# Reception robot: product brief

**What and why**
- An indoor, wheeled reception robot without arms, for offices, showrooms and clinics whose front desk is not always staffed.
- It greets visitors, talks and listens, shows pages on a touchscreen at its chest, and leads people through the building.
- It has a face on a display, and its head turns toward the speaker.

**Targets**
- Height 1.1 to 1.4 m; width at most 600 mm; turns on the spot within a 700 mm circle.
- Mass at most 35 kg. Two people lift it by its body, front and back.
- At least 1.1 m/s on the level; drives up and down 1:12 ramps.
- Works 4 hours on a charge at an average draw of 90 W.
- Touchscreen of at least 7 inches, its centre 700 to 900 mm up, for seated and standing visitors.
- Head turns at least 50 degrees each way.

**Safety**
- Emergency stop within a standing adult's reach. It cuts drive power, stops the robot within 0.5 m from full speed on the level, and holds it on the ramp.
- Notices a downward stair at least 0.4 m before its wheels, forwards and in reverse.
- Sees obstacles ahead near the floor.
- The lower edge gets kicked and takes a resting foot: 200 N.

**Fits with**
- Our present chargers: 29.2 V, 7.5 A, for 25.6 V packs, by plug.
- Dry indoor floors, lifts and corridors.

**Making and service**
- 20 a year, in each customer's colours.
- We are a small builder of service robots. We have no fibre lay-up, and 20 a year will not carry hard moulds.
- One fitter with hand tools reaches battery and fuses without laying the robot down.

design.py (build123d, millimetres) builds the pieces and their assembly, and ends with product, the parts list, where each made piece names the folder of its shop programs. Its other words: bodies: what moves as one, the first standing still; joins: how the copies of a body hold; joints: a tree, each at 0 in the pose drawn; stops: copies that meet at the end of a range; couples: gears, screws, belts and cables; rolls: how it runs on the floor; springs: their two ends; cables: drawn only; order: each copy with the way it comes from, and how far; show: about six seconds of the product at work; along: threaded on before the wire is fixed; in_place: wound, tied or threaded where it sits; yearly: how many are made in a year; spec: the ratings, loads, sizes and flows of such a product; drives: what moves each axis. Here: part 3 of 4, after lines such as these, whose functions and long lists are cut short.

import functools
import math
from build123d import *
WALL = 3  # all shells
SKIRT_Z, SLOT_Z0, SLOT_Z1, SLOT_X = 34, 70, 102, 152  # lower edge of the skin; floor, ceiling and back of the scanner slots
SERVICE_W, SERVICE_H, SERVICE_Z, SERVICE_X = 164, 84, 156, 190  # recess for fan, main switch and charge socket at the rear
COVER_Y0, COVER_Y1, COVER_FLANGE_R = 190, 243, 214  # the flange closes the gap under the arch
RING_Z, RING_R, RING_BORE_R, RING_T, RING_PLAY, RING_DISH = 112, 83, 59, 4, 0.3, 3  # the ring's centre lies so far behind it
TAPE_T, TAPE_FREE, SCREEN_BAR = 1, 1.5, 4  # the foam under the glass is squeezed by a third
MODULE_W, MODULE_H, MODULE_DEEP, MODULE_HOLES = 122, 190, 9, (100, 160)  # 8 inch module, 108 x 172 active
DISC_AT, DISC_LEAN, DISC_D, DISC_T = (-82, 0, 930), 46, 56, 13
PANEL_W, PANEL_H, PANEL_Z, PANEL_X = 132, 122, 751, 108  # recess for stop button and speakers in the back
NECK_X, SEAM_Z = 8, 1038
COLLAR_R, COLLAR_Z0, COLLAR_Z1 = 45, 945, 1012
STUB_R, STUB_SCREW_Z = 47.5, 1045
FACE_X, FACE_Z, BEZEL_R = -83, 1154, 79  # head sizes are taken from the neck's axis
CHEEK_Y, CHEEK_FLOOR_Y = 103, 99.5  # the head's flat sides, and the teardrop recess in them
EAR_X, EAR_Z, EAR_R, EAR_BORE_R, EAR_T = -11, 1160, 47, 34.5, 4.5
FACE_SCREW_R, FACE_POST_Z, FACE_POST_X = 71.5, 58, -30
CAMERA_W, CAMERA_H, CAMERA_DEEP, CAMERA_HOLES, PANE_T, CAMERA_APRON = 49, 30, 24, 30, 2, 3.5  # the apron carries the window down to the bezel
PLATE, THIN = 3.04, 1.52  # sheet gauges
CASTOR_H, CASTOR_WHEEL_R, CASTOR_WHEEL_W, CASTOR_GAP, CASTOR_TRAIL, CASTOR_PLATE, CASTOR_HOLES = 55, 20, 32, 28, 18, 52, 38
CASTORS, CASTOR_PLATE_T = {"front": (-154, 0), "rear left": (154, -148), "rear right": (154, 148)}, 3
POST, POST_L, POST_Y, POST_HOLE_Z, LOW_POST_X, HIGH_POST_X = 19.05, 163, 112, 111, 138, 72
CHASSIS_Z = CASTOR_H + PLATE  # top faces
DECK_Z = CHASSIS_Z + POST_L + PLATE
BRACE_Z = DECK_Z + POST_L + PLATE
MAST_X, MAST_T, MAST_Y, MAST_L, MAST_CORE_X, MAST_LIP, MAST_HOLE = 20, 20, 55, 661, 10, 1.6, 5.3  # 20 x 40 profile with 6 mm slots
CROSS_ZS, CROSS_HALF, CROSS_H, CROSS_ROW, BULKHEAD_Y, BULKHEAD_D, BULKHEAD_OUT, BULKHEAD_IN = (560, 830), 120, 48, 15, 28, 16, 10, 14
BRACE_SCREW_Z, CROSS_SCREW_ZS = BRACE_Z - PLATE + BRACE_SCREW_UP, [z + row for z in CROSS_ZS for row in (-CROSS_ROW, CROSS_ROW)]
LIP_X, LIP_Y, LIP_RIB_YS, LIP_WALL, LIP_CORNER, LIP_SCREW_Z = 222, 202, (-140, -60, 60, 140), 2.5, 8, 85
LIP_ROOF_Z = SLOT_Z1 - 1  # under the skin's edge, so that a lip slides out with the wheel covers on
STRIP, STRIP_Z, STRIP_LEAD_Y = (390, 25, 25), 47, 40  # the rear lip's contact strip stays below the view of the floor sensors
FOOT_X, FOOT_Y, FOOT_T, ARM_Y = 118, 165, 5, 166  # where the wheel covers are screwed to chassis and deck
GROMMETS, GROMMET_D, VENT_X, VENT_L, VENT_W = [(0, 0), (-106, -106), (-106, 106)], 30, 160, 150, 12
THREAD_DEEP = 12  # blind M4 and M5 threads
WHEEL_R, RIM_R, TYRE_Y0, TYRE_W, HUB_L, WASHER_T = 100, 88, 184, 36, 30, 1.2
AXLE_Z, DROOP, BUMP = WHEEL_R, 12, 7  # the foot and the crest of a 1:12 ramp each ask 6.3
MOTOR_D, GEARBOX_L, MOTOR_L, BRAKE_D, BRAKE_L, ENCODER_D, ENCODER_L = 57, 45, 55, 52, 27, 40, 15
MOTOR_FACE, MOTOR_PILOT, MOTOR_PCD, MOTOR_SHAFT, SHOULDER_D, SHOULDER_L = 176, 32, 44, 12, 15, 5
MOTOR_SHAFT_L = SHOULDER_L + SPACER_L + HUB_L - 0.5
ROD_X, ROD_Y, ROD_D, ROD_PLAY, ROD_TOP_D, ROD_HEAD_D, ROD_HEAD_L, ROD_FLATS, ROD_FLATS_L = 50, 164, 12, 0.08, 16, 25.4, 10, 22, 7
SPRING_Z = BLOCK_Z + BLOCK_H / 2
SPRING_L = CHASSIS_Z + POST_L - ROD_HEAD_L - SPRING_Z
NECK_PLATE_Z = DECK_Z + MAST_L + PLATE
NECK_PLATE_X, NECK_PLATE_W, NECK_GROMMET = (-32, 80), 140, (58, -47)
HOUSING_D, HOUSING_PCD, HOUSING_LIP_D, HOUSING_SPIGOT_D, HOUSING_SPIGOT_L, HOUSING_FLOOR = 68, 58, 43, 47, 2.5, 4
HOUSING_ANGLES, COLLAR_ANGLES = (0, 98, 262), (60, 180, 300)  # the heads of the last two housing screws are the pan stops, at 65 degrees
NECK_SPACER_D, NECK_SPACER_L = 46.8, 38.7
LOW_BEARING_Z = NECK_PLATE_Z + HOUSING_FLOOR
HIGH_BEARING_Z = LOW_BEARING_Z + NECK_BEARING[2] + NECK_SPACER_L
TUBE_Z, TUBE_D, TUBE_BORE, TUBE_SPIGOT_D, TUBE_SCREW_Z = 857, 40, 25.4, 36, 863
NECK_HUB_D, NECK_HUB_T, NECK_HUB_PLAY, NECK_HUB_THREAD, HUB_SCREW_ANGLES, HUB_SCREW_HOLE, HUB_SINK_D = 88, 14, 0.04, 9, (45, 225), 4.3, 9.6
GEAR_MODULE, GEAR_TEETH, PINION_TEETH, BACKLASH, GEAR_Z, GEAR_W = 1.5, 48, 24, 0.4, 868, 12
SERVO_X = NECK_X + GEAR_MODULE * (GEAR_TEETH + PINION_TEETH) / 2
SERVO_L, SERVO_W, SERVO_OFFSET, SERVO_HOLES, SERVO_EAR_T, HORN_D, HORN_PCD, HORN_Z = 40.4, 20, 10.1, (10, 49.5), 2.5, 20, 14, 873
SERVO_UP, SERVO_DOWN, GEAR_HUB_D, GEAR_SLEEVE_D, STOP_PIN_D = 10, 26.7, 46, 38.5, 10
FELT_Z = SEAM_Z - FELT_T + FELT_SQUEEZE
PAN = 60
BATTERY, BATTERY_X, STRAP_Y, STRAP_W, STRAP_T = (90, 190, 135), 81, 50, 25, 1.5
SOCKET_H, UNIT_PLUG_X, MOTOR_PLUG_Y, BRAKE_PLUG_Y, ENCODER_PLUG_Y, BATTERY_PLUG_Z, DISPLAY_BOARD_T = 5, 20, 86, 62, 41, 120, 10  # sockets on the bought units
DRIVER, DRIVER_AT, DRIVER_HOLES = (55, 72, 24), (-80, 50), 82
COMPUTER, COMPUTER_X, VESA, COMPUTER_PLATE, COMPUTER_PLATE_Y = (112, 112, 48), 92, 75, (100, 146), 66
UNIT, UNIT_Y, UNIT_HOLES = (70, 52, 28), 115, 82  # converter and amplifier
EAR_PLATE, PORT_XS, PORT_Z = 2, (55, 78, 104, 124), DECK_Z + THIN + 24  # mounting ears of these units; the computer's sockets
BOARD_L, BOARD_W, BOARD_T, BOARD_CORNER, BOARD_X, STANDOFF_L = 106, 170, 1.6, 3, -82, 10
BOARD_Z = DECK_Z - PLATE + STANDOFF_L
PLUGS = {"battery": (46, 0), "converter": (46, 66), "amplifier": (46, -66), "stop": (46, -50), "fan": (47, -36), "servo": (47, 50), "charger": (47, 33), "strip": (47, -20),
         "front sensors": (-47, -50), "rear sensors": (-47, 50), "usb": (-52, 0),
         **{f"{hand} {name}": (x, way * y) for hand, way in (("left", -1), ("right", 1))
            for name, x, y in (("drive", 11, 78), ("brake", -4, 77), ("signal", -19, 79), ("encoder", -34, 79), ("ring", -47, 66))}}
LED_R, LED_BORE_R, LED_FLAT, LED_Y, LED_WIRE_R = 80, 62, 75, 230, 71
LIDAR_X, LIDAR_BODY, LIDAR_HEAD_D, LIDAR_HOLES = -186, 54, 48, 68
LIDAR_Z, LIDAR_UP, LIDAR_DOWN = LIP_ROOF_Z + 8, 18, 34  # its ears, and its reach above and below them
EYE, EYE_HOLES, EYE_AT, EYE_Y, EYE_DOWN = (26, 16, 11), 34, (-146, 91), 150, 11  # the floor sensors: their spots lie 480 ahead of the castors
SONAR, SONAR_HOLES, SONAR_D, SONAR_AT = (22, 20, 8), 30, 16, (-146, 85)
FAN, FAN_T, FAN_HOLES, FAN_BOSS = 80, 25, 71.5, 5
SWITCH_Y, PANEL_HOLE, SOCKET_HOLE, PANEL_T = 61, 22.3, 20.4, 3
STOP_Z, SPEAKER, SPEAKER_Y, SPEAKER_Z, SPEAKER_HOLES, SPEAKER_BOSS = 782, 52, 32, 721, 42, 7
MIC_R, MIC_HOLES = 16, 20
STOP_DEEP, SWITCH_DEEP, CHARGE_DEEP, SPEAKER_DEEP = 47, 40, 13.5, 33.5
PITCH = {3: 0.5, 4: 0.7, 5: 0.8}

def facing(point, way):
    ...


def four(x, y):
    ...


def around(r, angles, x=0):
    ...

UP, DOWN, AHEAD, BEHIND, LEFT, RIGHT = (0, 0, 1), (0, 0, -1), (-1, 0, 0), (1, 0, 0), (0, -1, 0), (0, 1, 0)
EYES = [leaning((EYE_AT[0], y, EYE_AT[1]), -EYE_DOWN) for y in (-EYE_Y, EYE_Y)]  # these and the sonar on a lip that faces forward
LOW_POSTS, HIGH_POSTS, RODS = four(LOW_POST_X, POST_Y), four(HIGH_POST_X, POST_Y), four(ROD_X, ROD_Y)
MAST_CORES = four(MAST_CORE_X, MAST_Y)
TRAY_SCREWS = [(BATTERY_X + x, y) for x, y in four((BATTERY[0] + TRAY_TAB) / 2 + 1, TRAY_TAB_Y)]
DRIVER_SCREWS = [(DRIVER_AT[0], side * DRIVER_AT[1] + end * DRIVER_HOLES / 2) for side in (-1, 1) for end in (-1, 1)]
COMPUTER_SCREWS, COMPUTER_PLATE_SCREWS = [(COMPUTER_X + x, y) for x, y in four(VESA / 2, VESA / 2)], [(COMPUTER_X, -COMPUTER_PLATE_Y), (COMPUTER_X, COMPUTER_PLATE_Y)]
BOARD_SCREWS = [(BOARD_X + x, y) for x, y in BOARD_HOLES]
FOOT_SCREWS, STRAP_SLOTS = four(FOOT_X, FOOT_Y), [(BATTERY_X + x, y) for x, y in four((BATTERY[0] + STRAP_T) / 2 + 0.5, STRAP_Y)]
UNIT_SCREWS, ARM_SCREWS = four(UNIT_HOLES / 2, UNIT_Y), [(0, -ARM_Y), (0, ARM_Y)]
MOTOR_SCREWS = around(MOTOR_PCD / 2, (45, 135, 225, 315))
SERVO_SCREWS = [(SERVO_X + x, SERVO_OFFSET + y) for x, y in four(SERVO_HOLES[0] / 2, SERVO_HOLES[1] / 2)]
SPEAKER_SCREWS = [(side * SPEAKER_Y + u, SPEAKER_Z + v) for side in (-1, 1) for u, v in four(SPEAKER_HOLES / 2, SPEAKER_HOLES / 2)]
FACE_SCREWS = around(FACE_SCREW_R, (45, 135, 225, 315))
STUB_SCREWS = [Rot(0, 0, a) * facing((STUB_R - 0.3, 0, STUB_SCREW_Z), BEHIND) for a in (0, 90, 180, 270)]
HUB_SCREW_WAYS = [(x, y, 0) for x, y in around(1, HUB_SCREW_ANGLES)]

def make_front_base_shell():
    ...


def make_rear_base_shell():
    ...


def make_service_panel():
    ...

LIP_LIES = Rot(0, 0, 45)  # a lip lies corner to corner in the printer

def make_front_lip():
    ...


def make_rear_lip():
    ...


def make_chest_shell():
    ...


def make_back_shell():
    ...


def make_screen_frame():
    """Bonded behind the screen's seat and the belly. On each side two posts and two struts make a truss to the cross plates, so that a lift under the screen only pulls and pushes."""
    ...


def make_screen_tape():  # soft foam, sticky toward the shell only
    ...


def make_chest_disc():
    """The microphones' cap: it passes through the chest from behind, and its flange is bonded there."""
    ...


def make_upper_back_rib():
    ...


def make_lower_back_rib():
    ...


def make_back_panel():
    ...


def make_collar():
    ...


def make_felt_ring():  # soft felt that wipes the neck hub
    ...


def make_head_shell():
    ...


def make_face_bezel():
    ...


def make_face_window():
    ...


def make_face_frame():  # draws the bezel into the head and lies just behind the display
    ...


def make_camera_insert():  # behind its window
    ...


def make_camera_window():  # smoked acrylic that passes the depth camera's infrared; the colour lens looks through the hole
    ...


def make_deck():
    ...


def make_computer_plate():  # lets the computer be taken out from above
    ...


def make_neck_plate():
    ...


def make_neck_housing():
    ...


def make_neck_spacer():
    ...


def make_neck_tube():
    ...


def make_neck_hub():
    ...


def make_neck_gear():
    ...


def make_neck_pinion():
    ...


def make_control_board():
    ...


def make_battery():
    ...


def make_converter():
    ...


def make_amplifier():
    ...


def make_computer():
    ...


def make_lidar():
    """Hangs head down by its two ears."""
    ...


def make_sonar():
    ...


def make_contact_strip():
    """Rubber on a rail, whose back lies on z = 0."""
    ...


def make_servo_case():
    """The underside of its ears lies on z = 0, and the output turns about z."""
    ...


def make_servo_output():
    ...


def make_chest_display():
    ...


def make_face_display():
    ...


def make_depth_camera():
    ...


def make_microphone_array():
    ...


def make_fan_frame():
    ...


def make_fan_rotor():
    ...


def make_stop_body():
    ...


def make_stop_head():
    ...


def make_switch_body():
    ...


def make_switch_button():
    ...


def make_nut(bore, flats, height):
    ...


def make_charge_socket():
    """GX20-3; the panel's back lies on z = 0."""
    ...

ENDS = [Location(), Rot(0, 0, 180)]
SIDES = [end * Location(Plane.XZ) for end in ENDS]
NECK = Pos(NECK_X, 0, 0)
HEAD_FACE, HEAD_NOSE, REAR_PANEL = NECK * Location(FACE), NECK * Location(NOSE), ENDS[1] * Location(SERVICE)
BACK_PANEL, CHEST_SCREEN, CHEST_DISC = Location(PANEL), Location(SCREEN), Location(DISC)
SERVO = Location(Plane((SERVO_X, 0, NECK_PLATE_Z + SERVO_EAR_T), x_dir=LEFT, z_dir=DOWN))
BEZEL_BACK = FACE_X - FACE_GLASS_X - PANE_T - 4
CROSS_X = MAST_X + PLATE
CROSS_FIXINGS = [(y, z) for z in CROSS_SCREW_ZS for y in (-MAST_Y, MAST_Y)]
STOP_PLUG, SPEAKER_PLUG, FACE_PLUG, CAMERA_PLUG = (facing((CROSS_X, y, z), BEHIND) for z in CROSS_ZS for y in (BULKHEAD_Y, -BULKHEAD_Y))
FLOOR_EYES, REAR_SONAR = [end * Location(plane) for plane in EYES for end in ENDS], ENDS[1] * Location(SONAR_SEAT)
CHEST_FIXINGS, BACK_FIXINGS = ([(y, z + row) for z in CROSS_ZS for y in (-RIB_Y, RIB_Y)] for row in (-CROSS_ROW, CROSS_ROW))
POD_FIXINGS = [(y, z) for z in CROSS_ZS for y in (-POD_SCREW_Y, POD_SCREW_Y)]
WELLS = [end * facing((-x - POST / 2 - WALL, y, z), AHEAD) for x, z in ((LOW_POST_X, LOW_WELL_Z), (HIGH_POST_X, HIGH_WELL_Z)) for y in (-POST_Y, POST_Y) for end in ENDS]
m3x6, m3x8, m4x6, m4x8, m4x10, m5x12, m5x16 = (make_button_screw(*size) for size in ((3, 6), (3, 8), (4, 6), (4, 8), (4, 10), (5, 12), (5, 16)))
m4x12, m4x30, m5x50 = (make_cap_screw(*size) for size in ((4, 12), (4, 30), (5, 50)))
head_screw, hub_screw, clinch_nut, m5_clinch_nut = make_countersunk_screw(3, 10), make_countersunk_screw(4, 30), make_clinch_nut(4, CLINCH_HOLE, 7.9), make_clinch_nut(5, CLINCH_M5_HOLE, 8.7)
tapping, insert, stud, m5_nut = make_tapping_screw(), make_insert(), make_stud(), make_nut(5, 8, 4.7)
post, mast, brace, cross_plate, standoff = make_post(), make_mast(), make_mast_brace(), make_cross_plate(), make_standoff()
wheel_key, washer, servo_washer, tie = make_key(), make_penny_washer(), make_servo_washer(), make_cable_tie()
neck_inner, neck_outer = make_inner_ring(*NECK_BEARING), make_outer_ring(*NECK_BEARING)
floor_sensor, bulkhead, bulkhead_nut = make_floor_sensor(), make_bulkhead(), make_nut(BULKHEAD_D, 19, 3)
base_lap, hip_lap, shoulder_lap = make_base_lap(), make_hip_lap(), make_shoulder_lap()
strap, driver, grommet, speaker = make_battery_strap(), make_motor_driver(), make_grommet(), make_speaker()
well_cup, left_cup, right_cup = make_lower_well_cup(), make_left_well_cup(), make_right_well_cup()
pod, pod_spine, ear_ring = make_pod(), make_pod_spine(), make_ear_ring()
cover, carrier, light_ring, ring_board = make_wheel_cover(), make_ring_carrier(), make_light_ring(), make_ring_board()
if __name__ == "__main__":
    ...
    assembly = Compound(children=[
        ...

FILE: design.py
        *[Pos(x, y, CHASSIS_Z + THIN) * m4x8 for x, y in TRAY_SCREWS],  # Tray screw, thread lock
        Pos(BATTERY_X, 0, CHASSIS_Z + THIN) * make_battery(),  # Battery-1
        *[Pos(BATTERY_X, y, CASTOR_H) * strap for y in (-STRAP_Y, STRAP_Y)],  # Battery strap
        *[Pos(DRIVER_AT[0], way * DRIVER_AT[1], CHASSIS_Z) * driver for way in (-1, 1)],  # Motor driver
        *[Pos(x, y, CHASSIS_Z + EAR_PLATE) * m4x8 for x, y in DRIVER_SCREWS],  # Driver screw, thread lock
        *[Pos(x, y, z) * post for places, z in ((LOW_POSTS, CHASSIS_Z), (HIGH_POSTS, DECK_Z)) for x, y in places],  # Post
        *[facing((x, y, CASTOR_H), DOWN) * m5x12 for x, y in LOW_POSTS],  # Chassis screw, thread lock
        Pos(0, 0, DECK_Z - PLATE) * make_deck(),  # Deck-1
        *[Pos(x, y, DECK_Z) * m5x12 for x, y in LOW_POSTS],  # Deck screw, thread lock
        *[facing((x, y, z), way) * washer for z, way in ((CASTOR_H, DOWN), (DECK_Z, UP)) for x, y in RODS],  # Rod washer
        *[facing((x, y, z), way) * Pos(0, 0, WASHER_T) * m5x12 for z, way in ((CASTOR_H, DOWN), (DECK_Z, UP)) for x, y in RODS],  # Rod screw, thread lock
        *[facing((x, y, DECK_Z - PLATE), DOWN) * clinch_nut for x, y in UNIT_SCREWS + ARM_SCREWS + COMPUTER_PLATE_SCREWS],  # Deck nut
        *[Pos(x, y, DECK_Z - PLATE) * standoff for x, y in BOARD_SCREWS],  # Standoff
        *[Pos(x, y, z - PLATE) * grommet for places, z in ((GROMMETS, DECK_Z), ([NECK_GROMMET], NECK_PLATE_Z)) for x, y in places],  # Grommet
        Pos(BOARD_X, 0, BOARD_Z) * make_control_board(),  # Control board-1
        *[Pos(x, y, BOARD_Z + BOARD_T) * m3x6 for x, y in BOARD_SCREWS],  # Board screw
        Pos(COMPUTER_X, 0, DECK_Z) * make_computer_plate(),  # Computer plate-1
        Pos(COMPUTER_X, 0, DECK_Z + THIN) * make_computer(),  # Computer-1
        *[facing((x, y, DECK_Z), DOWN) * m4x6 for x, y in COMPUTER_SCREWS],  # Computer screw
        *[Pos(x, y, DECK_Z + THIN) * m4x8 for x, y in COMPUTER_PLATE_SCREWS],  # Computer plate screw
        Pos(0, -UNIT_Y, DECK_Z) * make_amplifier(),  # Amplifier-1
        Pos(0, UNIT_Y, DECK_Z) * make_converter(),  # Converter-1
        *[Pos(x, y, DECK_Z + EAR_PLATE) * m4x8 for x, y in UNIT_SCREWS],  # Unit screw
        *[Pos(0, y, DECK_Z) * mast for y in (-MAST_Y, MAST_Y)],  # Mast
        *[facing((x, y, DECK_Z - PLATE), DOWN) * m5x12 for x, y in MAST_CORES + HIGH_POSTS],  # Mast screw, thread lock
        *[end * Pos(MAST_X, 0, BRACE_Z - PLATE) * brace for end in ENDS[::-1]],  # Mast brace
        *[Pos(x, y, BRACE_Z) * m5x12 for x, y in HIGH_POSTS],  # Brace screw
        *[Location(Plane.YZ.offset(MAST_X)) * Pos(0, z) * cross_plate for z in CROSS_ZS],  # Cross plate
        *[facing((MAST_X, y, z), AHEAD) * clinch_nut for y, z in BACK_FIXINGS],  # Cross plate nut
        *[end * facing((CROSS_X, MAST_Y, BRACE_SCREW_Z), BEHIND) * m5_clinch_nut for end in ENDS[::-1]],  # Brace nut
        *[end * facing((CROSS_X, -MAST_Y, BRACE_SCREW_Z), BEHIND) * m5x50 for end in ENDS[::-1]],  # Brace bolt
        *[facing((CROSS_X, y, z), BEHIND) * m5_clinch_nut for y, z in CROSS_FIXINGS],  # Mast nut
        *[facing((-MAST_X, y, z), AHEAD) * washer for y, z in CROSS_FIXINGS],  # Mast washer
        *[facing((-MAST_X - WASHER_T, y, z), AHEAD) * m5x50 for y, z in CROSS_FIXINGS],  # Mast bolt
        STOP_PLUG * bulkhead,  # Stop socket-1
        STOP_PLUG * Pos(0, 0, -PLATE - 3) * bulkhead_nut,  # Stop socket nut-1
        SPEAKER_PLUG * bulkhead,  # Speaker socket-1
        SPEAKER_PLUG * Pos(0, 0, -PLATE - 3) * bulkhead_nut,  # Speaker socket nut-1
        *[place * bulkhead for place in (FACE_PLUG, CAMERA_PLUG)],  # Head socket
        *[place * Pos(0, 0, -PLATE - 3) * bulkhead_nut for place in (FACE_PLUG, CAMERA_PLUG)],  # Head socket nut
        *[Pos(MAST_X, 0, z) * tie for z in (BRACE_SCREW_Z, CROSS_ZS[0])],  # Cable tie
        Pos(0, 0, NECK_PLATE_Z - PLATE) * make_neck_plate(),  # Neck plate-1
        *[Pos(x, y, NECK_PLATE_Z) * m5x12 for x, y in MAST_CORES],  # Neck plate screw
        Pos(NECK_X, 0, NECK_PLATE_Z) * make_neck_housing(),  # Neck housing-1
        *[facing((x, y, NECK_PLATE_Z - PLATE), DOWN) * m4x12 for x, y in around(HOUSING_PCD / 2, HOUSING_ANGLES, NECK_X)],  # Housing screw
        *[Pos(NECK_X, 0, z) * neck_outer for z in (LOW_BEARING_Z, HIGH_BEARING_Z)],  # Neck bearing outer ring
        *[Pos(NECK_X, 0, z) * neck_inner for z in (LOW_BEARING_Z, HIGH_BEARING_Z)],  # Neck bearing inner ring
        Pos(NECK_X, 0, HIGH_BEARING_Z - NECK_SPACER_L) * make_neck_spacer(),  # Neck spacer-1
        Pos(NECK_X, 0, TUBE_Z) * make_neck_tube(),  # Neck tube-1
        Pos(NECK_X, 0, SEAM_Z) * make_neck_hub(),  # Neck hub-1
        *[facing((NECK_X, 0, STUB_SCREW_Z), way) * Pos(0, 0, NECK_HUB_D / 2 - HUB_SINK_D / 2 + 1.12 * 4) * hub_screw for way in HUB_SCREW_WAYS],  # Hub screw, thread lock
        Pos(NECK_X, 0, GEAR_Z) * make_neck_gear(),  # Neck gear-1
        *[NECK * end * facing((-GEAR_HUB_D / 2, 0, TUBE_SCREW_Z), AHEAD) * m4x10 for end in ENDS],  # Gear screw, thread lock
        SERVO * make_servo_case(),  # Servo case-1
        SERVO * make_servo_output(),  # Servo output-1
        *[Pos(x, y, NECK_PLATE_Z + SERVO_EAR_T) * servo_washer for x, y in SERVO_SCREWS],  # Servo washer

        *[Pos(x, y, NECK_PLATE_Z + SERVO_EAR_T + 0.5) * m3x6 for x, y in SERVO_SCREWS],  # Servo screw, thread lock
        Pos(SERVO_X, 0, GEAR_Z) * make_neck_pinion(),  # Neck pinion-1
        *[facing((x, y, GEAR_Z), DOWN) * m3x8 for x, y in around(HORN_PCD / 2, (0, 90, 180, 270), SERVO_X)],  # Pinion screw, thread lock
        NECK * make_collar(),  # Collar-1
        *[Pos(x, y, COLLAR_Z0 + WALL) * m4x12 for x, y in around(HOUSING_PCD / 2, COLLAR_ANGLES, NECK_X)],  # Collar screw, thread lock
        Pos(NECK_X, 0, FELT_Z) * make_felt_ring(),  # Felt ring-1
        LIP_LIES.inverse() * make_front_lip(),  # Front lip-1
        ENDS[1] * LIP_LIES.inverse() * make_rear_lip(),  # Rear lip-1
        *[end * facing((-SLOT_X - 1, y, LIP_SCREW_Z), AHEAD) * m5x16 for y in (-POST_Y, POST_Y) for end in ENDS],  # Lip screw
        *[place * floor_sensor for place in FLOOR_EYES],  # Floor sensor
        *[place * facing((way * EYE_HOLES / 2, 0, -2.5), DOWN) * tapping for way in (-1, 1) for place in FLOOR_EYES],  # Floor sensor screw
        REAR_SONAR * make_sonar(),  # Sonar-1
        *[REAR_SONAR * facing((way * SONAR_HOLES / 2, 0, -2.5), DOWN) * tapping for way in (-1, 1)],  # Sonar screw
        Location(Plane.YZ.offset(LIP_X)) * Pos(0, STRIP_Z) * make_contact_strip(),  # Contact strip-1
        Pos(LIDAR_X, 0, LIDAR_Z) * make_lidar(),  # Lidar-1
        *[Pos(LIDAR_X, way * LIDAR_HOLES / 2, LIDAR_Z + 2.5) * tapping for way in (-1, 1)],  # Lidar screw
        *[side * cover for side in SIDES],  # Wheel cover
        *[side * carrier for side in SIDES],  # Ring carrier
        *[side * Pos(0, RING_Z, LED_Y) * ring_board for side in SIDES],  # Ring board
        *[side * Pos(0, RING_Z, COVER_Y1 - WALL) * light_ring for side in SIDES],  # Light ring
        *[Pos(x, y, CHASSIS_Z + FOOT_T) * m4x12 for x, y in FOOT_SCREWS],  # Carrier foot screw
        *[Pos(x, y, DECK_Z + FOOT_T) * m4x10 for x, y in ARM_SCREWS],  # Carrier arm screw, thread lock
        Location() * make_front_base_shell(),  # Front base shell-1
        ENDS[1] * make_rear_base_shell(),  # Rear base shell-1
        *[end * Pos(0, y, 0) * well_cup for y in (-POST_Y, POST_Y) for end in ENDS],  # Lower well cup
        *[end * left_cup for end in ENDS],  # Left well cup
        *[end * right_cup for end in ENDS],  # Right well cup
        *[end * base_lap for end in ENDS[::-1]],  # Base lap
        *[well * m5x12 for well in WELLS],  # Well screw
        ENDS[1] * make_service_panel(),  # Service panel-1
        *[REAR_PANEL * facing((x, y, -PANEL_T - FAN_BOSS), DOWN) * insert for x, y in four(FAN_HOLES / 2, FAN_HOLES / 2)],  # Fan insert
        REAR_PANEL * Pos(0, 0, -PANEL_T - FAN_BOSS) * make_fan_frame(),  # Fan frame-1
        REAR_PANEL * Pos(0, 0, -PANEL_T - FAN_BOSS) * make_fan_rotor(),  # Fan rotor-1
        *[REAR_PANEL * facing((x, y, -PANEL_T - FAN_BOSS - FAN_T), DOWN) * m4x30 for x, y in four(FAN_HOLES / 2, FAN_HOLES / 2)],  # Fan screw
        REAR_PANEL * Pos(-SWITCH_Y, 0) * make_switch_body(),  # Main switch body-1
        REAR_PANEL * Pos(-SWITCH_Y, 0) * make_switch_button(),  # Main switch button-1
        REAR_PANEL * Pos(-SWITCH_Y, 0, -PANEL_T - 4) * make_nut(22, 26, 4),  # Main switch nut-1
        REAR_PANEL * Pos(SWITCH_Y, 0, -PANEL_T) * make_charge_socket(),  # Charge socket-1
        REAR_PANEL * Pos(SWITCH_Y, 0) * make_nut(20, 23, 2),  # Charge socket nut-1
        *[end * pod for end in ENDS[::-1]],  # Pod
        *[end * pod_spine for end in ENDS[::-1]],  # Pod spine
        *[facing((MAST_X, y, z), BEHIND) * insert for y, z in POD_FIXINGS],  # Pod insert
        *[facing((CROSS_X, y, z), BEHIND) * m4x8 for y, z in POD_FIXINGS],  # Pod screw
        Location() * make_chest_shell(),  # Chest shell-1
        *[end * hip_lap for end in ENDS[::-1]],  # Hip lap
        *[end * shoulder_lap for end in ENDS[::-1]],  # Shoulder lap
        Location() * make_screen_frame(),  # Screen frame-1
        *[facing((MAST_X, y, z), BEHIND) * insert for y, z in CHEST_FIXINGS],  # Chest insert
        *[facing((CROSS_X, y, z), BEHIND) * m4x8 for y, z in CHEST_FIXINGS],  # Chest screw
        CHEST_SCREEN * make_screen_tape(),  # Screen tape-1
        CHEST_SCREEN * make_chest_display(),  # Chest display-1
        *[CHEST_SCREEN * facing((x, y, -MODULE_DEEP - SCREEN_BAR), DOWN) * m3x8 for x, y in four(MODULE_HOLES[0] / 2, MODULE_HOLES[1] / 2)],  # Screen screw
        Location() * make_chest_disc(),  # Chest disc-1
        CHEST_DISC * Pos(0, 0, -DISC_T) * make_microphone_array(),  # Microphone array-1
        *[CHEST_DISC * facing((way * MIC_HOLES / 2, 0, -DISC_T - BOARD_T), DOWN) * tapping for way in (-1, 1)],  # Microphone screw
        Location() * make_back_shell(),  # Back shell-1
        Location() * make_lower_back_rib(),  # Lower back rib-1
        Location() * make_upper_back_rib(),  # Upper back rib-1
        *[facing((CROSS_X + WALL, y, z), BEHIND) * m4x10 for y, z in BACK_FIXINGS],  # Back screw
        Location() * make_back_panel(),  # Back panel-1
        *[BACK_PANEL * Pos(y, SPEAKER_Z, -PANEL_T - SPEAKER_BOSS) * speaker for y in (-SPEAKER_Y, SPEAKER_Y)],  # Speaker
        *[BACK_PANEL * facing((y, z, -PANEL_T - SPEAKER_BOSS - 1.5), DOWN) * tapping for y, z in SPEAKER_SCREWS],  # Speaker screw
        BACK_PANEL * Pos(0, STOP_Z) * make_stop_body(),  # Emergency stop body-1
        BACK_PANEL * Pos(0, STOP_Z) * make_stop_head(),  # Emergency stop head-1
        BACK_PANEL * Pos(0, STOP_Z, -PANEL_T - 6) * make_nut(22, 27, 6),  # Emergency stop nut-1
        NECK * make_head_shell(),  # Head shell-1
        *[NECK * place * head_screw for place in STUB_SCREWS],  # Head screw
        *[NECK * facing((EAR_X, way * CHEEK_FLOOR_Y, EAR_Z), (0, way, 0)) * ear_ring for way in (-1, 1)],  # Ear ring
        HEAD_FACE * make_face_bezel(),  # Face bezel-1
        HEAD_FACE * Pos(0, 0, BEZEL_BACK + 4) * make_face_window(),  # Face window-1
        HEAD_FACE * Pos(0, 0, BEZEL_BACK + 0.4) * make_face_display(),  # Face display-1
        HEAD_FACE * Pos(0, 0, BEZEL_BACK) * make_face_frame(),  # Face frame-1
        *[HEAD_FACE * facing((x, y, BEZEL_BACK - WALL), DOWN) * tapping for x, y in FACE_SCREWS],  # Bezel screw
        *[NECK * facing((FACE_POST_X, 0, FACE_Z + z), BEHIND) * insert for z in (-FACE_POST_Z, FACE_POST_Z)],  # Face insert
        *[NECK * facing((FACE_POST_X + WALL, 0, FACE_Z + z), BEHIND) * m4x8 for z in (-FACE_POST_Z, FACE_POST_Z)],  # Face screw
        HEAD_NOSE * Pos(0, 0, -PANE_T) * make_camera_insert(),  # Camera insert-1
        HEAD_NOSE * Pos(0, 0, -PANE_T) * make_camera_window(),  # Camera window-1
        HEAD_NOSE * Pos(0, 0, 2.5 - PANE_T - CAMERA_DEEP) * make_depth_camera(),  # Depth camera-1
        *[HEAD_NOSE * facing((way * CAMERA_HOLES / 2, 0, -PANE_T - CAMERA_DEEP), DOWN) * m3x6 for way in (-1, 1)],  # Camera screw
    ])


# ---- The product
NAVY, WHITE = "#101e3e paint", "#f2f2ee paint"
OUTWARD, FORWARD = [LEFT, RIGHT], [AHEAD, BEHIND]
HANDS = list(enumerate(("left", "right")))


def copies(name, count=1, first=1):
    return [f"{name}-{k}" for k in range(first, first + count)]


def paired(side, name, count=1):
    """The copies on one side: 0 is left or front, 1 is right or rear."""
    return copies(name, 2 * count)[side::2]


def made(name, material, finish):
    return {name: {"folder": name.lower().replace(" ", "_"), "material": material, "finish": finish}}


def bought(name, what, material, finish, grams, **more):
    return {name: {"bought": what, "material": material, "finish": finish, "grams": grams, **more}}


def standard(what, *names):
    return {name: {"bought": what} for name in names}


def threads(d, places, z0, z1, male=False, pitch=None):
    return [{"male": male, "d": d, "pitch": pitch or PITCH[d], "from": [x, y, z0], "to": [x, y, z1]} for x, y in places]


def joined(how, pieces, hosts):
    """Each piece with its host; the hosts repeat."""
    return [[piece, hosts[k % len(hosts)], how] for k, piece in enumerate(pieces)]


def put(way, travel, *names):
    return {"put": [name for item in names for name in ([item] if isinstance(item, str) else item)], "from": list(way), "travel": travel}


def group(name, first, *steps):
    return {"group": name, "steps": [{"put": [first] if isinstance(first, str) else first}, *steps]}


def against(way):
    return [-v for v in way]


def drive_steps(side, hand):
    out, mine = OUTWARD[side], functools.partial(paired, side)
    bushes = mine("Rod bush", 4)
    return [group(f"{hand} drive", *mine("Bearing block"), put(UP, 20, bushes[:2]), put(DOWN, 20, bushes[2:]),
                  put(against(out), 70, mine("Gearmotor case"), mine("Gearmotor shaft")), put(out, 20, mine("Motor screw, thread lock", 4)),
                  put(out, 40, mine("Wheel spacer")), put(UP, 10, mine("Parallel key")), put(out, 45, mine("Wheel centre"), mine("Tyre")), put(out, 20, mine("Wheel washer")), put(out, 25, mine("Wheel screw, thread lock"))),
            put(UP, 80, f"@{hand} drive")]


def eye_steps(end):
    """The floor sensors of a lip go in along their own axes."""
    back = against((ENDS[end] * Location(EYES[0])).z_axis.direction)
    return [put(back, 10, paired(end, "Floor sensor", 2)), put(back, 15, paired(end, "Floor sensor screw", 4))]


def cover_steps(side, hand):
    out, mine = OUTWARD[side], functools.partial(paired, side)
    return [group(f"{hand} cover", *mine("Ring carrier"), put(out, 15, mine("Ring board")), put(out, 15, mine("Light ring")), put(out, 100, mine("Wheel cover"))),
            put(out, 100, f"@{hand} cover")]


def pod_steps(side, hand):
    mine = functools.partial(paired, side)
    return [group(f"{hand} pod", *mine("Pod spine"), put(BEHIND, 10, mine("Pod insert", 2)), put(OUTWARD[side], 100, mine("Pod"))), put(OUTWARD[side], 100, f"@{hand} pod")]


def cable(d, *corners, finish="black rubber"):
    """A cable along its corners, which are rounded. It lies on the frame; a body's name holds for the corners after it."""
    body, spots = "frame", []
    for corner in corners:
        if isinstance(corner, str):
            body = corner
        else:
            spots.append((body, Vector(corner)))
    ways = [(b - a).normalized() for (_, a), (_, b) in zip(spots, spots[1:])]
    points = [(*spots[0], ways[0])]
    for (body, corner), before, after in zip(spots[1:], ways, ways[1:]):
        cut = 3.4 * d * math.tan(math.radians(before.get_angle(after)) / 2)
        points += [(body, corner - before * cut, before), (body, corner + after * cut, after)] if cut > 0.1 else [(body, corner, after)]
    points.append((*spots[-1], ways[-1]))
    return {"d": d, "finish": finish, "through": [[body, [round(v, 2) for v in point], [round(v, 3) for v in way]] for body, point, way in points]}


def from_board(plug, z):
    x, y = BOARD_X + PLUGS[plug][0], PLUGS[plug][1]
    return [(x, y, BOARD_Z + BOARD_T), (x, y, z)]


def from_computer(port, way, z, reach=84):
    return [(PORT_XS[port], way * (COMPUTER[1] / 2 - 1), PORT_Z), (PORT_XS[port], way * reach, PORT_Z), (PORT_XS[port], way * reach, z)]


def up_the_mast(lead, z, x, y, top, start=55, tie=CROSS_ZS[0]):
    """Comes in level from x = start, climbs in the bunch to its last tie, and leaves it for a way of its own."""
    u, v = MAST_X - BUNCH[lead][0], BUNCH[lead][1]
    return [(start, v, z), (u, v, z), (u, v, tie + 25), (u + (x - u) / 6, (v + y) / 2, tie + 60), (x, y, tie + 115), (x, y, top)]


def to_bulkhead(lead, z, place, start=55):
    y, top = place.position.Y, place.position.Z
    return [*up_the_mast(lead, z, -14, y, top, start, CROSS_ZS[0] if top > CROSS_ZS[0] else BRACE_SCREW_Z), spot(place, 0, 0, -BULKHEAD_IN)]


def from_bulkhead(place, x, z, aside=0):
    y = place.position.Y + aside
    return [(CROSS_X + BULKHEAD_OUT - 2, y, place.position.Z), (x, y, place.position.Z), (x, y, z)]


def to_unit(x, y, z):
    return [(x, y, z), (x, y, DECK_Z + UNIT[2] + SOCKET_H)]


def through_deck(grommet, angle, above, below, r=7.5):
    """Leads share a grommet, each at its own angle from the robot's middle outward."""
    (x, y), ((u, v),) = GROMMETS[grommet], around(r, [angle])
    return [(x + u, y + math.copysign(1, y) * v, z) for z in (above, below)]


def drive_cables(side, hand):
    way, top = 2 * side - 1, CHASSIS_Z + DRIVER[2] + SOCKET_H
    feed_x, motor_x = DRIVER_AT[0] - UNIT_PLUG_X, DRIVER_AT[0] + UNIT_PLUG_X
    to_motor = lambda y, z, d: [f"{hand} carrier", (0, way * y, z), (0, way * y, AXLE_Z + d / 2 + SOCKET_H)]
    return [cable(5, *from_board(f"{hand} drive", 284), *through_deck(1 + side, 330, 284, 150), (feed_x, way * 72, 120), (feed_x, way * 72, top), finish="red rubber"),
            cable(3.5, *from_board(f"{hand} signal", 266), *through_deck(1 + side, 90, 266, 165), (-110, way * 60, 140), (feed_x, way * 45, 120), (feed_x, way * 45, top), finish="grey rubber"),
            cable(6, (motor_x, way * 78, top), (motor_x, way * 78, 165), *to_motor(MOTOR_PLUG_Y, 165, MOTOR_D)),
            cable(3, *from_board(f"{hand} brake", 291), *through_deck(1 + side, 30, 291, 180), (-60, way * BRAKE_PLUG_Y, 180), *to_motor(BRAKE_PLUG_Y, 180, BRAKE_D), finish="yellow rubber"),
            cable(3.5, *from_board(f"{hand} encoder", 258), *through_deck(1 + side, 205, 258, 190), (-125, way * 80, 190), (-60, way * ENCODER_PLUG_Y, 190), *to_motor(ENCODER_PLUG_Y, 190, ENCODER_D), finish="grey rubber"),
            cable(2, *from_board(f"{hand} ring", 262), (-135, way * 135, 250), (-24, way * 184, 240), (-24, way * (LED_Y - 1), 240), (-24, way * (LED_Y - 1), 216),
                  (0, way * (LED_Y - 1), 206), (0, way * (LED_Y - 1), RING_Z + LED_WIRE_R))]


def behind_sensor(place, size, socket):
    """From one of a sensor's two sockets up to the level of the chain, above the slot's ceiling."""
    x, y, _ = spot(place, socket * 5, 0, -size[2] - 8)
    return [spot(place, socket * 5, 0, -size[2]), spot(place, socket * 5, 0, -size[2] - 8), (x, y, CHAIN_Z)]


def sensor_link(first, second, x):
    """A link of a sensor chain. It passes outside the posts, so that it comes off with its lip."""
    way = math.copysign(15, second[0][1] - first[0][1])
    return cable(2, *first, (x, first[0][1] + way, CHAIN_Z), (x, second[0][1] - way, CHAIN_Z), *second[::-1], finish="grey rubber")


def slack_lead(way):
    """From a socket of the pack, through a loop that lets the rear base shell be drawn back, and round the post."""
    y = way * 137
    return [(BATTERY_X, way * (BATTERY[1] / 2 + SOCKET_H), BATTERY_PLUG_Z), (BATTERY_X, y, BATTERY_PLUG_Z), (BATTERY_X, y, 205), (122, y, 205), (122, y, BATTERY_PLUG_Z), (167, y, BATTERY_PLUG_Z)]


def up_the_neck(place, y):
    return [*from_bulkhead(place, 58, 790), (NECK_X, y, 790), (NECK_X, y, TUBE_Z - 15), "head", (NECK_X, y, SEAM_Z + 22), (NECK_X, 3.6 * y, FACE_Z - FACE_POST_Z - 8)]


def spot(place, *point):
    return tuple((place * Pos(*point)).position)


MOTOR = ("brushless planetary gear motor 57 mm, 24 V 60 W 3000 rpm, 25:1, keyed 12 mm shaft in two ball bearings for 400 N radial, with Hall sensors, 16-line encoder "
         "and spring-applied brake 0.12 N m, 24 V 5 W")
CASTOR, WHEEL = "low twin-wheel swivel castor 40 mm, 50 kg, plate 52 x 52", "drive wheel 200 x 36, rubber tyre, 12 mm keyed bore"
PAN_SERVO, FAN_UNIT = "digital servo standard 60 g, 270 deg, 2 N m, with position feedback wire and aluminium disc horn", "axial fan 80 x 80 x 25, 24 V 2.4 W, 64 m3/h"
STOP, SWITCH = "one-piece emergency stop switch for a 22 mm hole, latching, 2 NC 5 A", "panel push button 22 mm, latching, 20 A"
SOCKET, NECK_RING = "round charging socket, M20 x 1, 3 pins, 10 A", "ball bearing 6807-2RS, 35 x 47 x 7"
STOP_SOCKET, SPEAKER_SOCKET, HEAD_SOCKET = "round panel socket, M16 x 1, 4 pins, 5 A", "round panel socket, M16 x 1, 5 pins, 5 A", "USB-C panel coupler, M16 x 1"
PENNY_WASHER = "large or penny washer M5, 20 x 1.2, zinc steel"
CENTRE = [(0, 0)]
SWITCH_AT, CHARGE_AT = spot(REAR_PANEL, -SWITCH_Y, 0, 5 - SWITCH_DEEP), spot(REAR_PANEL, SWITCH_Y, 0, -PANEL_T - CHARGE_DEEP)
UNDER_DECK, CHAIN_Z = DECK_Z - 17, LIP_ROOF_Z + 7
# places in the bunch: ahead of the plate that it is tied to, and across
BUNCH = {"speakers": (2.2, -4.5), "microphones": (1.9, 0), "camera": (7, -5), "chest": (6.5, 0), "face": (7, 5.1), "servo": (10.9, -1.8), "stop": (10.8, 2)}
PRINTED = {"Front lip": NAVY, "Rear lip": NAVY, "Ring carrier": NAVY, "Lower well cup": NAVY, "Left well cup": NAVY, "Right well cup": NAVY, "Service panel": NAVY, "Collar": NAVY, "Ear ring": NAVY,
           "Head shell": WHITE, "Back panel": WHITE, "Chest disc": "#2c2d31 paint", "Face bezel": "black paint",
           **dict.fromkeys(("Pod spine", "Base lap", "Hip lap", "Shoulder lap", "Screen frame", "Lower back rib", "Upper back rib", "Face frame", "Camera insert", "Neck gear", "Neck pinion"), "white plastic")}
FORMED = {"Front base shell": NAVY, "Rear base shell": NAVY, "Wheel cover": NAVY, "Pod": NAVY, "Chest shell": WHITE, "Back shell": WHITE}
PIECES = [
    *[made(name, "ABS", finish) for name, finish in FORMED.items()], *[made(name, "PA12", finish) for name, finish in PRINTED.items()],
    made("Light ring", "acrylic", "#7ff0f4 plastic"), made("Face window", "acrylic", "#08080a plastic"), made("Camera window", "acrylic", "#4a4c55 plastic"),
    made("Screen tape", "foam", "black foam"), made("Felt ring", "felt", "black felt"), made("Buffer", "rubber NBR", "black rubber"),
    *[made(name, "mild steel S235", "zinc steel") for name in ("Chassis", "Neck plate")],
    *[made(name, "aluminium 5052-H32", "aluminium") for name in ("Deck", "Mast brace", "Cross plate", "Battery tray", "Computer plate")],
    *[made(name, "aluminium 6061-T6", "aluminium") for name in ("Post", "Bearing block", "Neck housing", "Neck spacer", "Neck tube", "Neck hub")], made("Mast", "aluminium 6063-T6", "aluminium"),
    made("Wheel spacer", "free-cutting steel 11SMnPb30", "blackened steel"), made("Guide rod", "stainless steel 303", "stainless steel"),
    made("Wheel spring", "spring steel", "blackened steel"), made("Control board", "FR4", "green plastic"), made("Ring board", "FR4", "white plastic"),
    bought("Castor plate", CASTOR, "mild steel", "zinc steel", 60),
    bought("Castor fork", CASTOR, "zinc", "black paint", 135), bought("Castor wheel", CASTOR, "PA6", "#c9cacc plastic", 40),
    bought("Gearmotor case", MOTOR, "mild steel", "black paint", 1440, threads=threads(5, MOTOR_SCREWS, 0, -THREAD_DEEP)),
    bought("Gearmotor shaft", MOTOR, "steel C45", "steel", 35, threads=threads(5, CENTRE, MOTOR_SHAFT_L, MOTOR_SHAFT_L - THREAD_DEEP)),
    bought("Wheel centre", WHEEL, "aluminium A380", "aluminium", 410), bought("Tyre", WHEEL, "rubber", "black rubber", 280),
    bought("Neck bearing outer ring", NECK_RING, "bearing steel 100Cr6", "steel", 19), bought("Neck bearing inner ring", NECK_RING, "bearing steel 100Cr6", "steel", 10),
    bought("Parallel key", "parallel key DIN6885 A 4 x 4 x 20, steel C45", "steel C45", "steel", 2.4),
    bought("Rod bush", "flanged plain bush 12 x 14 x 15, flange 20, plastic", "filled pa6 with solid lubricant", "dark grey plastic", 1.12),
    *[bought(name, PENNY_WASHER, "mild steel", "zinc steel", 2.75) for name in ("Wheel washer", "Rod washer", "Mast washer")],
    bought("Grommet", "rubber grommet for a 30 mm hole, 30 x 24, 3 mm panel", "rubber", "black rubber", 3.4, flexible=True),
    bought("Battery", "LiFePO4 battery pack 25.6 V 15 Ah with BMS protection, thermistor, 30 A fuse, and a charge port with 10 A fuse and blocking diode", "ABS", "#2a62b8 plastic", 3600),
    bought("Battery strap", "hook-and-loop cinch strap, 25 mm webbing", "fabric", "black fabric", 16, flexible=True),
    bought("Cable tie", "cable tie 4.8 x 200, nylon, 220 N", "PA66", "white plastic", 0.7, flexible=True),
    bought("Motor driver", "brushless motor driver 24 V, 8 A, 15 A peak", "aluminium", "black paint", 150),
    bought("Computer", "mini computer 4.1 GHz, 19 V 35 W, with its own fan, VESA 75", "aluminium", "dark grey paint", 600, threads=threads(4, four(VESA / 2, VESA / 2), 0, 7)),
    bought("Converter", "DC-DC converter 24 V to 19 V, 5 A", "aluminium", "aluminium", 190), bought("Amplifier", "class-D stereo amplifier, 24 V supply, 2 x 5 W", "aluminium", "black paint", 120),
    bought("Lidar", "enclosed 2D lidar scanner, 8 m, 5 V 1.5 W, USB", "PC", "black plastic", 110),
    bought("Floor sensor", "enclosed time-of-flight range sensor, 0.1 to 4 m, 100 Hz, 5 V 0.35 W, I2C with settable address", "PC", "black plastic", 5),
    bought("Sonar", "enclosed ultrasonic range sensor, 0.2 to 5 m, 5 V 0.1 W, I2C", "ABS", "black plastic", 7),
    bought("Contact strip", "rubber safety contact strip 25 x 25 x 390 on an aluminium rail, switches within 5 mm and gives 10 mm more, with end resistor", "rubber", "black rubber", 190),
    *[part for name, what in (("Stop socket", STOP_SOCKET), ("Speaker socket", SPEAKER_SOCKET), ("Head socket", HEAD_SOCKET))
      for part in (bought(name, what, "zinc", "nickel", 14, threads=threads(BULKHEAD_D, CENTRE, 0, 1 - BULKHEAD_IN, True, 1)),
                   bought(f"{name} nut", what, "brass", "nickel", 2.8, threads=threads(BULKHEAD_D, CENTRE, 0, 3, pitch=1)))],
    bought("Servo case", PAN_SERVO, "PA6-GF30", "black plastic", 58), bought("Servo output", PAN_SERVO, "aluminium", "aluminium", 4,
                                                                           threads=threads(3, around(HORN_PCD / 2, (0, 90, 180, 270)), NECK_PLATE_Z + SERVO_EAR_T - HORN_Z, NECK_PLATE_Z + SERVO_EAR_T - HORN_Z - 4)),
    bought("Chest display", "8 inch touch display with bonded cover glass, 5 V 4 W, USB-C", "glass", "#0d2244 plastic", 520, threads=threads(3, four(MODULE_HOLES[0] / 2, MODULE_HOLES[1] / 2), -MODULE_DEEP, 5 - MODULE_DEEP)),
    bought("Face display", "5 inch round display with driver board, 5 V 2.5 W, USB-C", "glass", "black plastic", 140),
    bought("Depth camera", "depth camera module, 5 V 2 W, USB", "aluminium", "black paint", 40, threads=threads(3, [(-CAMERA_HOLES / 2, 0), (CAMERA_HOLES / 2, 0)], 0, 5)),
    bought("Microphone array", "USB array of 4 microphones, 5 V 0.5 W", "FR4", "green plastic", 9), bought("Speaker", "square loudspeaker 52 mm, 4 ohm, 5 W", "mild steel", "zinc steel", 106),
    bought("Fan frame", FAN_UNIT, "PBT-GF30", "black plastic", 44), bought("Fan rotor", FAN_UNIT, "PBT-GF30", "dark grey plastic", 30),
    bought("Emergency stop body", STOP, "PA6", "yellow plastic", 42, threads=threads(22, CENTRE, -0.5, -22, True, 1.5)), bought("Emergency stop head", STOP, "PA6", "red plastic", 14),
    bought("Emergency stop nut", STOP, "PA6", "grey plastic", 4, threads=threads(22, CENTRE, 0, 6, pitch=1.5)),
    bought("Main switch body", SWITCH, "stainless steel 304", "stainless steel", 34, threads=threads(22, CENTRE, -0.5, -22, True, 1)), bought("Main switch button", SWITCH, "stainless steel 304", "stainless steel", 6),
    bought("Main switch nut", SWITCH, "brass", "nickel", 6, threads=threads(22, CENTRE, 0, 4, pitch=1)),
    bought("Charge socket", SOCKET, "zinc", "nickel", 20, threads=threads(20, CENTRE, 0, 13, True, 1)), bought("Charge socket nut", SOCKET, "brass", "nickel", 2.4, threads=threads(20, CENTRE, 0, 2, pitch=1)),
    standard("ISO7380 M5x16", "Motor screw, thread lock", "Lip screw"), standard("ISO4762 M5x50", "Brace bolt", "Mast bolt"), standard("STUD M5x12", "Castor stud"), standard("ISO4032 M5", "Castor nut, thread lock"),
    standard("ISO7380 M5x12", "Chassis screw, thread lock", "Deck screw, thread lock", "Mast screw, thread lock", "Wheel screw, thread lock", "Rod screw, thread lock", "Brace screw", "Neck plate screw", "Well screw"),
    standard("ISO7380 M4x10", "Carrier arm screw, thread lock", "Gear screw, thread lock", "Back screw"),
    standard("ISO7380 M4x8", "Tray screw, thread lock", "Driver screw, thread lock", "Computer plate screw", "Unit screw", "Pod screw", "Chest screw", "Face screw"), standard("ISO7380 M4x6", "Computer screw"),
    standard("ISO4762 M4x12", "Housing screw", "Collar screw, thread lock", "Carrier foot screw"), standard("ISO4762 M4x30", "Fan screw"),
    standard("ISO10642 M3x10", "Head screw"), standard("ISO10642 M4x30", "Hub screw, thread lock"),
    standard("ISO7380 M3x6", "Board screw", "Camera screw", "Servo screw, thread lock"), standard("ISO7380 M3x8", "Pinion screw, thread lock", "Screen screw"), standard("ISO7089 M3", "Servo washer"),
    standard("TAPPING 2.9x9.5", "Lidar screw", "Floor sensor screw", "Sonar screw", "Microphone screw", "Speaker screw", "Bezel screw"),
    standard("INSERT M4x6", "Fan insert", "Pod insert", "Chest insert", "Face insert"),
    standard("CLINCH M4", "Chassis nut", "Deck nut", "Cross plate nut"), standard("CLINCH M5", "Brace nut", "Mast nut"), standard("STANDOFF M3x10", "Standoff"),
]

product = {
    "name": "HI-ROBOT wheeled reception service robot",
    "yearly": 20,
    "pieces": {name: entry for piece in PIECES for name, entry in piece.items()},
    "bodies": {
        "frame": ["Chassis-1"],
        **{f"{hand} carrier": [copy for name, count in (("Bearing block", 1), ("Gearmotor case", 1), ("Motor screw, thread lock", 4), ("Rod bush", 4)) for copy in paired(side, name, count)] for side, hand in HANDS},
        **{f"{hand} wheel": [f"{name}-{side + 1}" for name in ("Gearmotor shaft", "Wheel spacer", "Parallel key", "Wheel centre", "Tyre", "Wheel washer", "Wheel screw, thread lock")] for side, hand in HANDS},
        **{f"{name} fork": [f"Castor fork-{k + 1}"] for k, name in enumerate(CASTORS)},
        **{f"{name} castor wheels": copies("Castor wheel", 2, 2 * k + 1) for k, name in enumerate(CASTORS)},
        "head": ["Neck tube-1", "Neck hub-1", *copies("Hub screw, thread lock", 2), "Neck gear-1", *copies("Gear screw, thread lock", 2), *copies("Neck bearing inner ring", 2), "Head shell-1", *copies("Head screw", 4),
                 *copies("Ear ring", 2), "Face bezel-1", "Face window-1", "Face display-1", "Face frame-1", *copies("Bezel screw", 4), *copies("Face insert", 2), *copies("Face screw", 2),
                 "Camera insert-1", "Camera window-1", "Depth camera-1", *copies("Camera screw", 2)],
        "pinion": ["Servo output-1", "Neck pinion-1", *copies("Pinion screw, thread lock", 4)],
        "fan": ["Fan rotor-1"], "stop button": ["Emergency stop head-1"], "main button": ["Main switch button-1"],
    },
    "joins": [
        # "glue" is methacrylate adhesive, but silicone under light rings and ring boards, clear film on the face display, and their own sticky backs on felt and foam
        *joined("press", copies("Rod bush", 8), copies("Bearing block", 2)),
        *joined("press", copies("Buffer", 8), copies("Guide rod", 4)), *joined("tie", copies("Battery strap", 2), ["Battery-1"]),
        *joined("press", copies("Castor stud", 12) + copies("Chassis nut", 12), ["Chassis-1"]),
        *joined("press", copies("Deck nut", 8) + copies("Standoff", 6), ["Deck-1"]), *joined("snap", copies("Grommet", 4), ["Deck-1"] * 3 + ["Neck plate-1"]),
        *joined("press", copies("Cross plate nut", 4), ["Cross plate-1"] * 2 + ["Cross plate-2"] * 2), *joined("press", copies("Mast nut", 8), ["Cross plate-1"] * 4 + ["Cross plate-2"] * 4),
        *joined("press", copies("Brace nut", 2), copies("Mast brace", 2)), *joined("press", copies("Neck bearing inner ring", 2), ["Neck tube-1"]), ["Felt ring-1", "Collar-1", "glue"], ["Contact strip-1", "Rear lip-1", "glue"],
        *joined("glue", copies("Wheel cover", 2) + copies("Ring board", 2) + copies("Light ring", 2), copies("Ring carrier", 2)),
        *joined("glue", copies("Lower well cup", 4) + copies("Left well cup", 2) + copies("Right well cup", 2), ["Front base shell-1", "Rear base shell-1"]),
        *joined("glue", copies("Base lap", 2), ["Front base shell-1"]), ["Service panel-1", "Rear base shell-1", "glue"], *joined("press", copies("Fan insert", 4), ["Service panel-1"]),
        *joined("glue", copies("Pod spine", 2), copies("Pod", 2)), *joined("press", copies("Pod insert", 4), copies("Pod spine", 2)),
        *joined("glue", ["Screen frame-1", "Screen tape-1", "Chest disc-1", *copies("Hip lap", 2), *copies("Shoulder lap", 2)], ["Chest shell-1"]), *joined("press", copies("Chest insert", 4), ["Screen frame-1"]),
        *joined("glue", ["Lower back rib-1", "Upper back rib-1", "Back panel-1"], ["Back shell-1"]),
        *joined("glue", copies("Ear ring", 2) + ["Camera insert-1"], ["Head shell-1"]), ["Camera window-1", "Camera insert-1", "glue"],
        *joined("glue", ["Face bezel-1", "Face display-1"], ["Face window-1"]), *joined("press", copies("Face insert", 2), ["Face frame-1"]),
    ],
    "joints": [
        *[{"name": f"{hand} suspension", "type": "slide", "on": "frame", "moves": f"{hand} carrier", "at": [ROD_X, OUTWARD[side][1] * ROD_Y, AXLE_Z], "axis": list(UP), "range": [-DROOP, BUMP]} for side, hand in HANDS],
        *[{"name": f"{hand} wheel", "type": "hinge", "on": f"{hand} carrier", "moves": f"{hand} wheel", "at": [0, OUTWARD[side][1] * MOTOR_FACE, AXLE_Z], "axis": list(LEFT)} for side, hand in HANDS],
        *[{"name": f"{name} swivel", "type": "hinge", "on": "frame", "moves": f"{name} fork", "at": [x, y, CASTOR_H - CASTOR_PLATE_T], "axis": list(UP)} for name, (x, y) in CASTORS.items()],
        *[{"name": f"{name} castor", "type": "hinge", "on": f"{name} fork", "moves": f"{name} castor wheels", "at": [x + math.copysign(CASTOR_TRAIL, x), y, CASTOR_WHEEL_R], "axis": list(LEFT)}
          for name, (x, y) in CASTORS.items()],
        {"name": "head pan", "type": "hinge", "on": "frame", "moves": "head", "at": [NECK_X, 0, HIGH_BEARING_Z], "axis": list(UP), "range": [-PAN, PAN]},
        {"name": "pan servo", "type": "hinge", "on": "frame", "moves": "pinion", "at": [SERVO_X, 0, HORN_Z], "axis": list(UP)},
        {"name": "fan", "type": "hinge", "on": "frame", "moves": "fan", "at": list(spot(REAR_PANEL, 0, 0, -PANEL_T - FAN_BOSS)), "axis": list(BEHIND)},
        {"name": "emergency stop", "type": "slide", "on": "frame", "moves": "stop button", "at": [PANEL_X, 0, STOP_Z], "axis": list(AHEAD), "range": [0, 5]},
        {"name": "main switch", "type": "slide", "on": "frame", "moves": "main button", "at": [SERVICE_X, -SWITCH_Y, SERVICE_Z], "axis": list(AHEAD), "range": [0, 3]},
    ],
    "stops": [*[{"joint": f"{hand} suspension", "at": at, "between": [f"Rod bush-{first + side}", f"Buffer-{first + side}"]} for side, hand in HANDS for at, first in ((BUMP, 1), (-DROOP, 5))],
              {"joint": "emergency stop", "at": 5, "between": ["Emergency stop head-1", "Emergency stop body-1"]}, {"joint": "main switch", "at": 3, "between": ["Main switch button-1", "Main switch body-1"]}],
    "couples": [{"follows": "pan servo", "drive": "head pan", "ratio": -GEAR_TEETH / PINION_TEETH, "between": ["Neck pinion-1", "Neck gear-1"]}],

    "springs": [{"copy": f"Wheel spring-{k + 1}", "from": [f"{HANDS[k % 2][1]} carrier", [x, y, SPRING_Z]], "to": ["frame", [x, y, SPRING_Z + SPRING_L]]} for k, (x, y) in enumerate(RODS)],
    "rolls": {"along": list(AHEAD), "wheels": [*[[f"{hand} wheel", f"Tyre-{side + 1}"] for side, hand in HANDS], *[[f"{name} castor", *copies("Castor wheel", 2, 2 * k + 1)] for k, name in enumerate(CASTORS)]]},
    # Wheels: 0.19 N m x 25 x 0.8, and 120 rpm for 1.25 m/s, which the controller caps at 1.1 ahead and 0.1 in reverse. Their brakes hold 2 x 3 N m, or 60 N against 24 on a 1:12 ramp, and stop the robot in 0.3 m from 1.1 m/s.
    # Head: a third of the servo's stall torque, geared 2:1.
    "drives": [*[{"joint": f"{hand} wheel", "by": [f"Gearmotor case-{side + 1}", f"Gearmotor shaft-{side + 1}"], "rated": 3.8, "peak": 7.6, "speed": 720, "brake": True} for side, hand in HANDS],
               {"joint": "head pan", "by": ["Servo case-1", "Servo output-1"], "rated": 1, "peak": 3, "speed": 60}],
    # Rails: 25.6 V from the pack (15 Ah, 30 A fuse) through the main switch to the control board, 20 A at most. It runs from 20 to 29.2 V, so the bought 24 V units are ones that take 20 to 30 V.
    #   Charging, 29.2 V 7.5 A: the socket feeds the pack's own port, whose 10 A fuse and diode keep the bare pins dead; its third pin tells the controller not to drive.
    #   Drives, 25.6 V 15 A peak: 15 A fuse and two 30 A relays in series, each with its coil behind one contact of the emergency stop; the controller reads the rail behind each, and finds a welded contact.
    #     The stop, the contact strip or a controller that hangs also clears a latch that only the controller can set again, and the drivers run only while it is set. The drivers' precharge lies behind fuse, first relay and stop, and has a resettable fuse.
    #   Brakes, 25.6 V 0.4 A: behind the first relay and the second stop contact, and switched through the latch. Without current their springs close them.
    #   Pan servo, 5 V 3 A: a step-down converter of its own on the drives' rail, so that the stop cuts it too. Its fourth wire reports its angle, and the controller lets go when the head is held.
    #   19 V 5 A: converter, behind a 5 A fuse; it feeds the computer, whose USB ports give 5 V to lidar, depth camera, microphones and both displays.
    #   5 V 3 A: step-down converter on the board, for its controller, the encoders, the floor sensors and the sonar. Amplifier, fan and light rings: 25.6 V behind the 5 A fuse.
    # Each wheel motor: its driver, by a phase and Hall cable; the driver by the board's "drive" and "signal" plugs; its brake and its encoder (1600 counts a wheel turn) to the plugs of those names.
    # Pan servo, emergency stop, contact strip, fan, light rings, the two sensor chains and the charger's interlock pin: the board's plugs of those names, each kind of its own. Speakers: the amplifier, fed by the computer's audio socket.
    # Head, stop and speakers have leads of their own, which plug into the cross plates from behind. Chest display and microphones are plugged at their backs while the back shell is off.
    # The leads of back shell and rear base shell lie in loops that let each be drawn back 140 mm to be unplugged. Leads are drawn without their plugs
    "cables": [
        cable(6, *slack_lead(-1), (SWITCH_AT[0], -SWITCH_Y, BATTERY_PLUG_Z), (SWITCH_AT[0], -SWITCH_Y, SERVICE_Z - 7.5), finish="red rubber"),
        cable(6, *from_board("battery", 270), *through_deck(0, 0, 270, UNDER_DECK - 4, 5), (70, 75, UNDER_DECK - 4), (105, -SWITCH_Y, UNDER_DECK - 4), (SWITCH_AT[0], -SWITCH_Y, UNDER_DECK - 4),
              (SWITCH_AT[0], -SWITCH_Y, SERVICE_Z + 7.5), finish="red rubber"),
        cable(5, *slack_lead(1), (150, SWITCH_Y, BATTERY_PLUG_Z), (150, SWITCH_Y, SERVICE_Z - 2), (CHARGE_AT[0], SWITCH_Y, SERVICE_Z - 2), finish="red rubber"),
        cable(2, *from_board("charger", 284), (-30, 10, 284), *through_deck(0, 300, 284, UNDER_DECK + 2), (60, -80, UNDER_DECK + 2), (110, SWITCH_Y, UNDER_DECK + 2), (150, SWITCH_Y, UNDER_DECK + 2),
              (150, SWITCH_Y, SERVICE_Z + 5), (CHARGE_AT[0], SWITCH_Y, SERVICE_Z + 5)),
        cable(2.5, *from_board("fan", 258), *through_deck(0, 160, 258, UNDER_DECK + 7), (50, 88, UNDER_DECK + 7), (115, -70, UNDER_DECK + 7), (168, 20, UNDER_DECK + 7), (168, 20, SERVICE_Z + FAN / 2)),
        cable(2, *from_board("strip", 246), *through_deck(0, 50, 246, UNDER_DECK + 10), (141, STRIP_LEAD_Y, UNDER_DECK + 10), (141, STRIP_LEAD_Y, CHASSIS_Z + 5), (210, STRIP_LEAD_Y, CHASSIS_Z + 5),
              (210, STRIP_LEAD_Y, STRIP_Z), (LIP_X, STRIP_LEAD_Y, STRIP_Z), finish="yellow rubber"),  # its plug lies behind the pack
        *[lead for side, hand in HANDS for lead in drive_cables(side, hand)],
        cable(2, *from_board("front sensors", 252), (-140, -90, 252), *through_deck(1, 270, 252, 175), *behind_sensor(FLOOR_EYES[0], EYE, 1)[::-1], finish="grey rubber"),
        sensor_link(behind_sensor(FLOOR_EYES[0], EYE, -1), behind_sensor(FLOOR_EYES[2], EYE, 1), -154),
        cable(2, *from_board("rear sensors", 252), (-140, 90, 252), *through_deck(2, 270, 252, 214), (-122, 94, 214), (-120, 130, 214), (100, 130, 214), (110, 155, 200), *behind_sensor(FLOOR_EYES[1], EYE, 1)[::-1], finish="grey rubber"),
        sensor_link(behind_sensor(FLOOR_EYES[1], EYE, -1), behind_sensor(REAR_SONAR, SONAR, 1), 154), sensor_link(behind_sensor(REAR_SONAR, SONAR, -1), behind_sensor(FLOOR_EYES[3], EYE, 1), 154),
        cable(4, *from_board("converter", 280), *to_unit(-UNIT_PLUG_X, UNIT_Y - 10, 280), finish="red rubber"),
        cable(3, *from_board("amplifier", 280), *to_unit(-UNIT_PLUG_X, 10 - UNIT_Y, 280), finish="red rubber"),
        cable(4, *from_computer(0, 1, 284), *to_unit(UNIT_PLUG_X, UNIT_Y - 10, 284)),
        cable(3, *from_computer(0, -1, 280), *to_unit(UNIT_PLUG_X, 14 - UNIT_Y, 280)),
        cable(3.5, *from_computer(1, -1, 291), (50, -18, 291), (-115, -18, 291), (-152, 0, 266), (-152, 0, BOARD_Z + 8), (BOARD_X - BOARD_L / 2, 0, BOARD_Z + 8), finish="blue rubber"),
        cable(3.5, *from_computer(1, 1, 296), (-60, 72, 296), (-106, 72, 296), *through_deck(2, 150, 296, 175), (LIDAR_X, 0, 175), (LIDAR_X, 0, LIDAR_Z + LIDAR_UP), finish="blue rubber"),
        cable(5, *from_computer(2, -1, 302), *up_the_mast("chest", 302, -35, -8, 738), spot(CHEST_SCREEN, 26, 0, -MODULE_DEEP - DISPLAY_BOARD_T)),
        cable(3.5, *from_computer(3, -1, 324), *up_the_mast("microphones", 324, -5, 0, 770), (-46, 0, 835), spot(CHEST_DISC, 0, 0, -50), spot(CHEST_DISC, 0, 0, -DISC_T - BOARD_T - SOCKET_H), finish="blue rubber"),
        cable(5, *from_computer(2, 1, 304), *to_bulkhead("face", 304, FACE_PLUG)),
        cable(5, *up_the_neck(FACE_PLUG, 5), (NECK_X, 18, FACE_Z), spot(HEAD_FACE, -18, 0, BEZEL_BACK + 0.4 - DISPLAY_BOARD_T)),
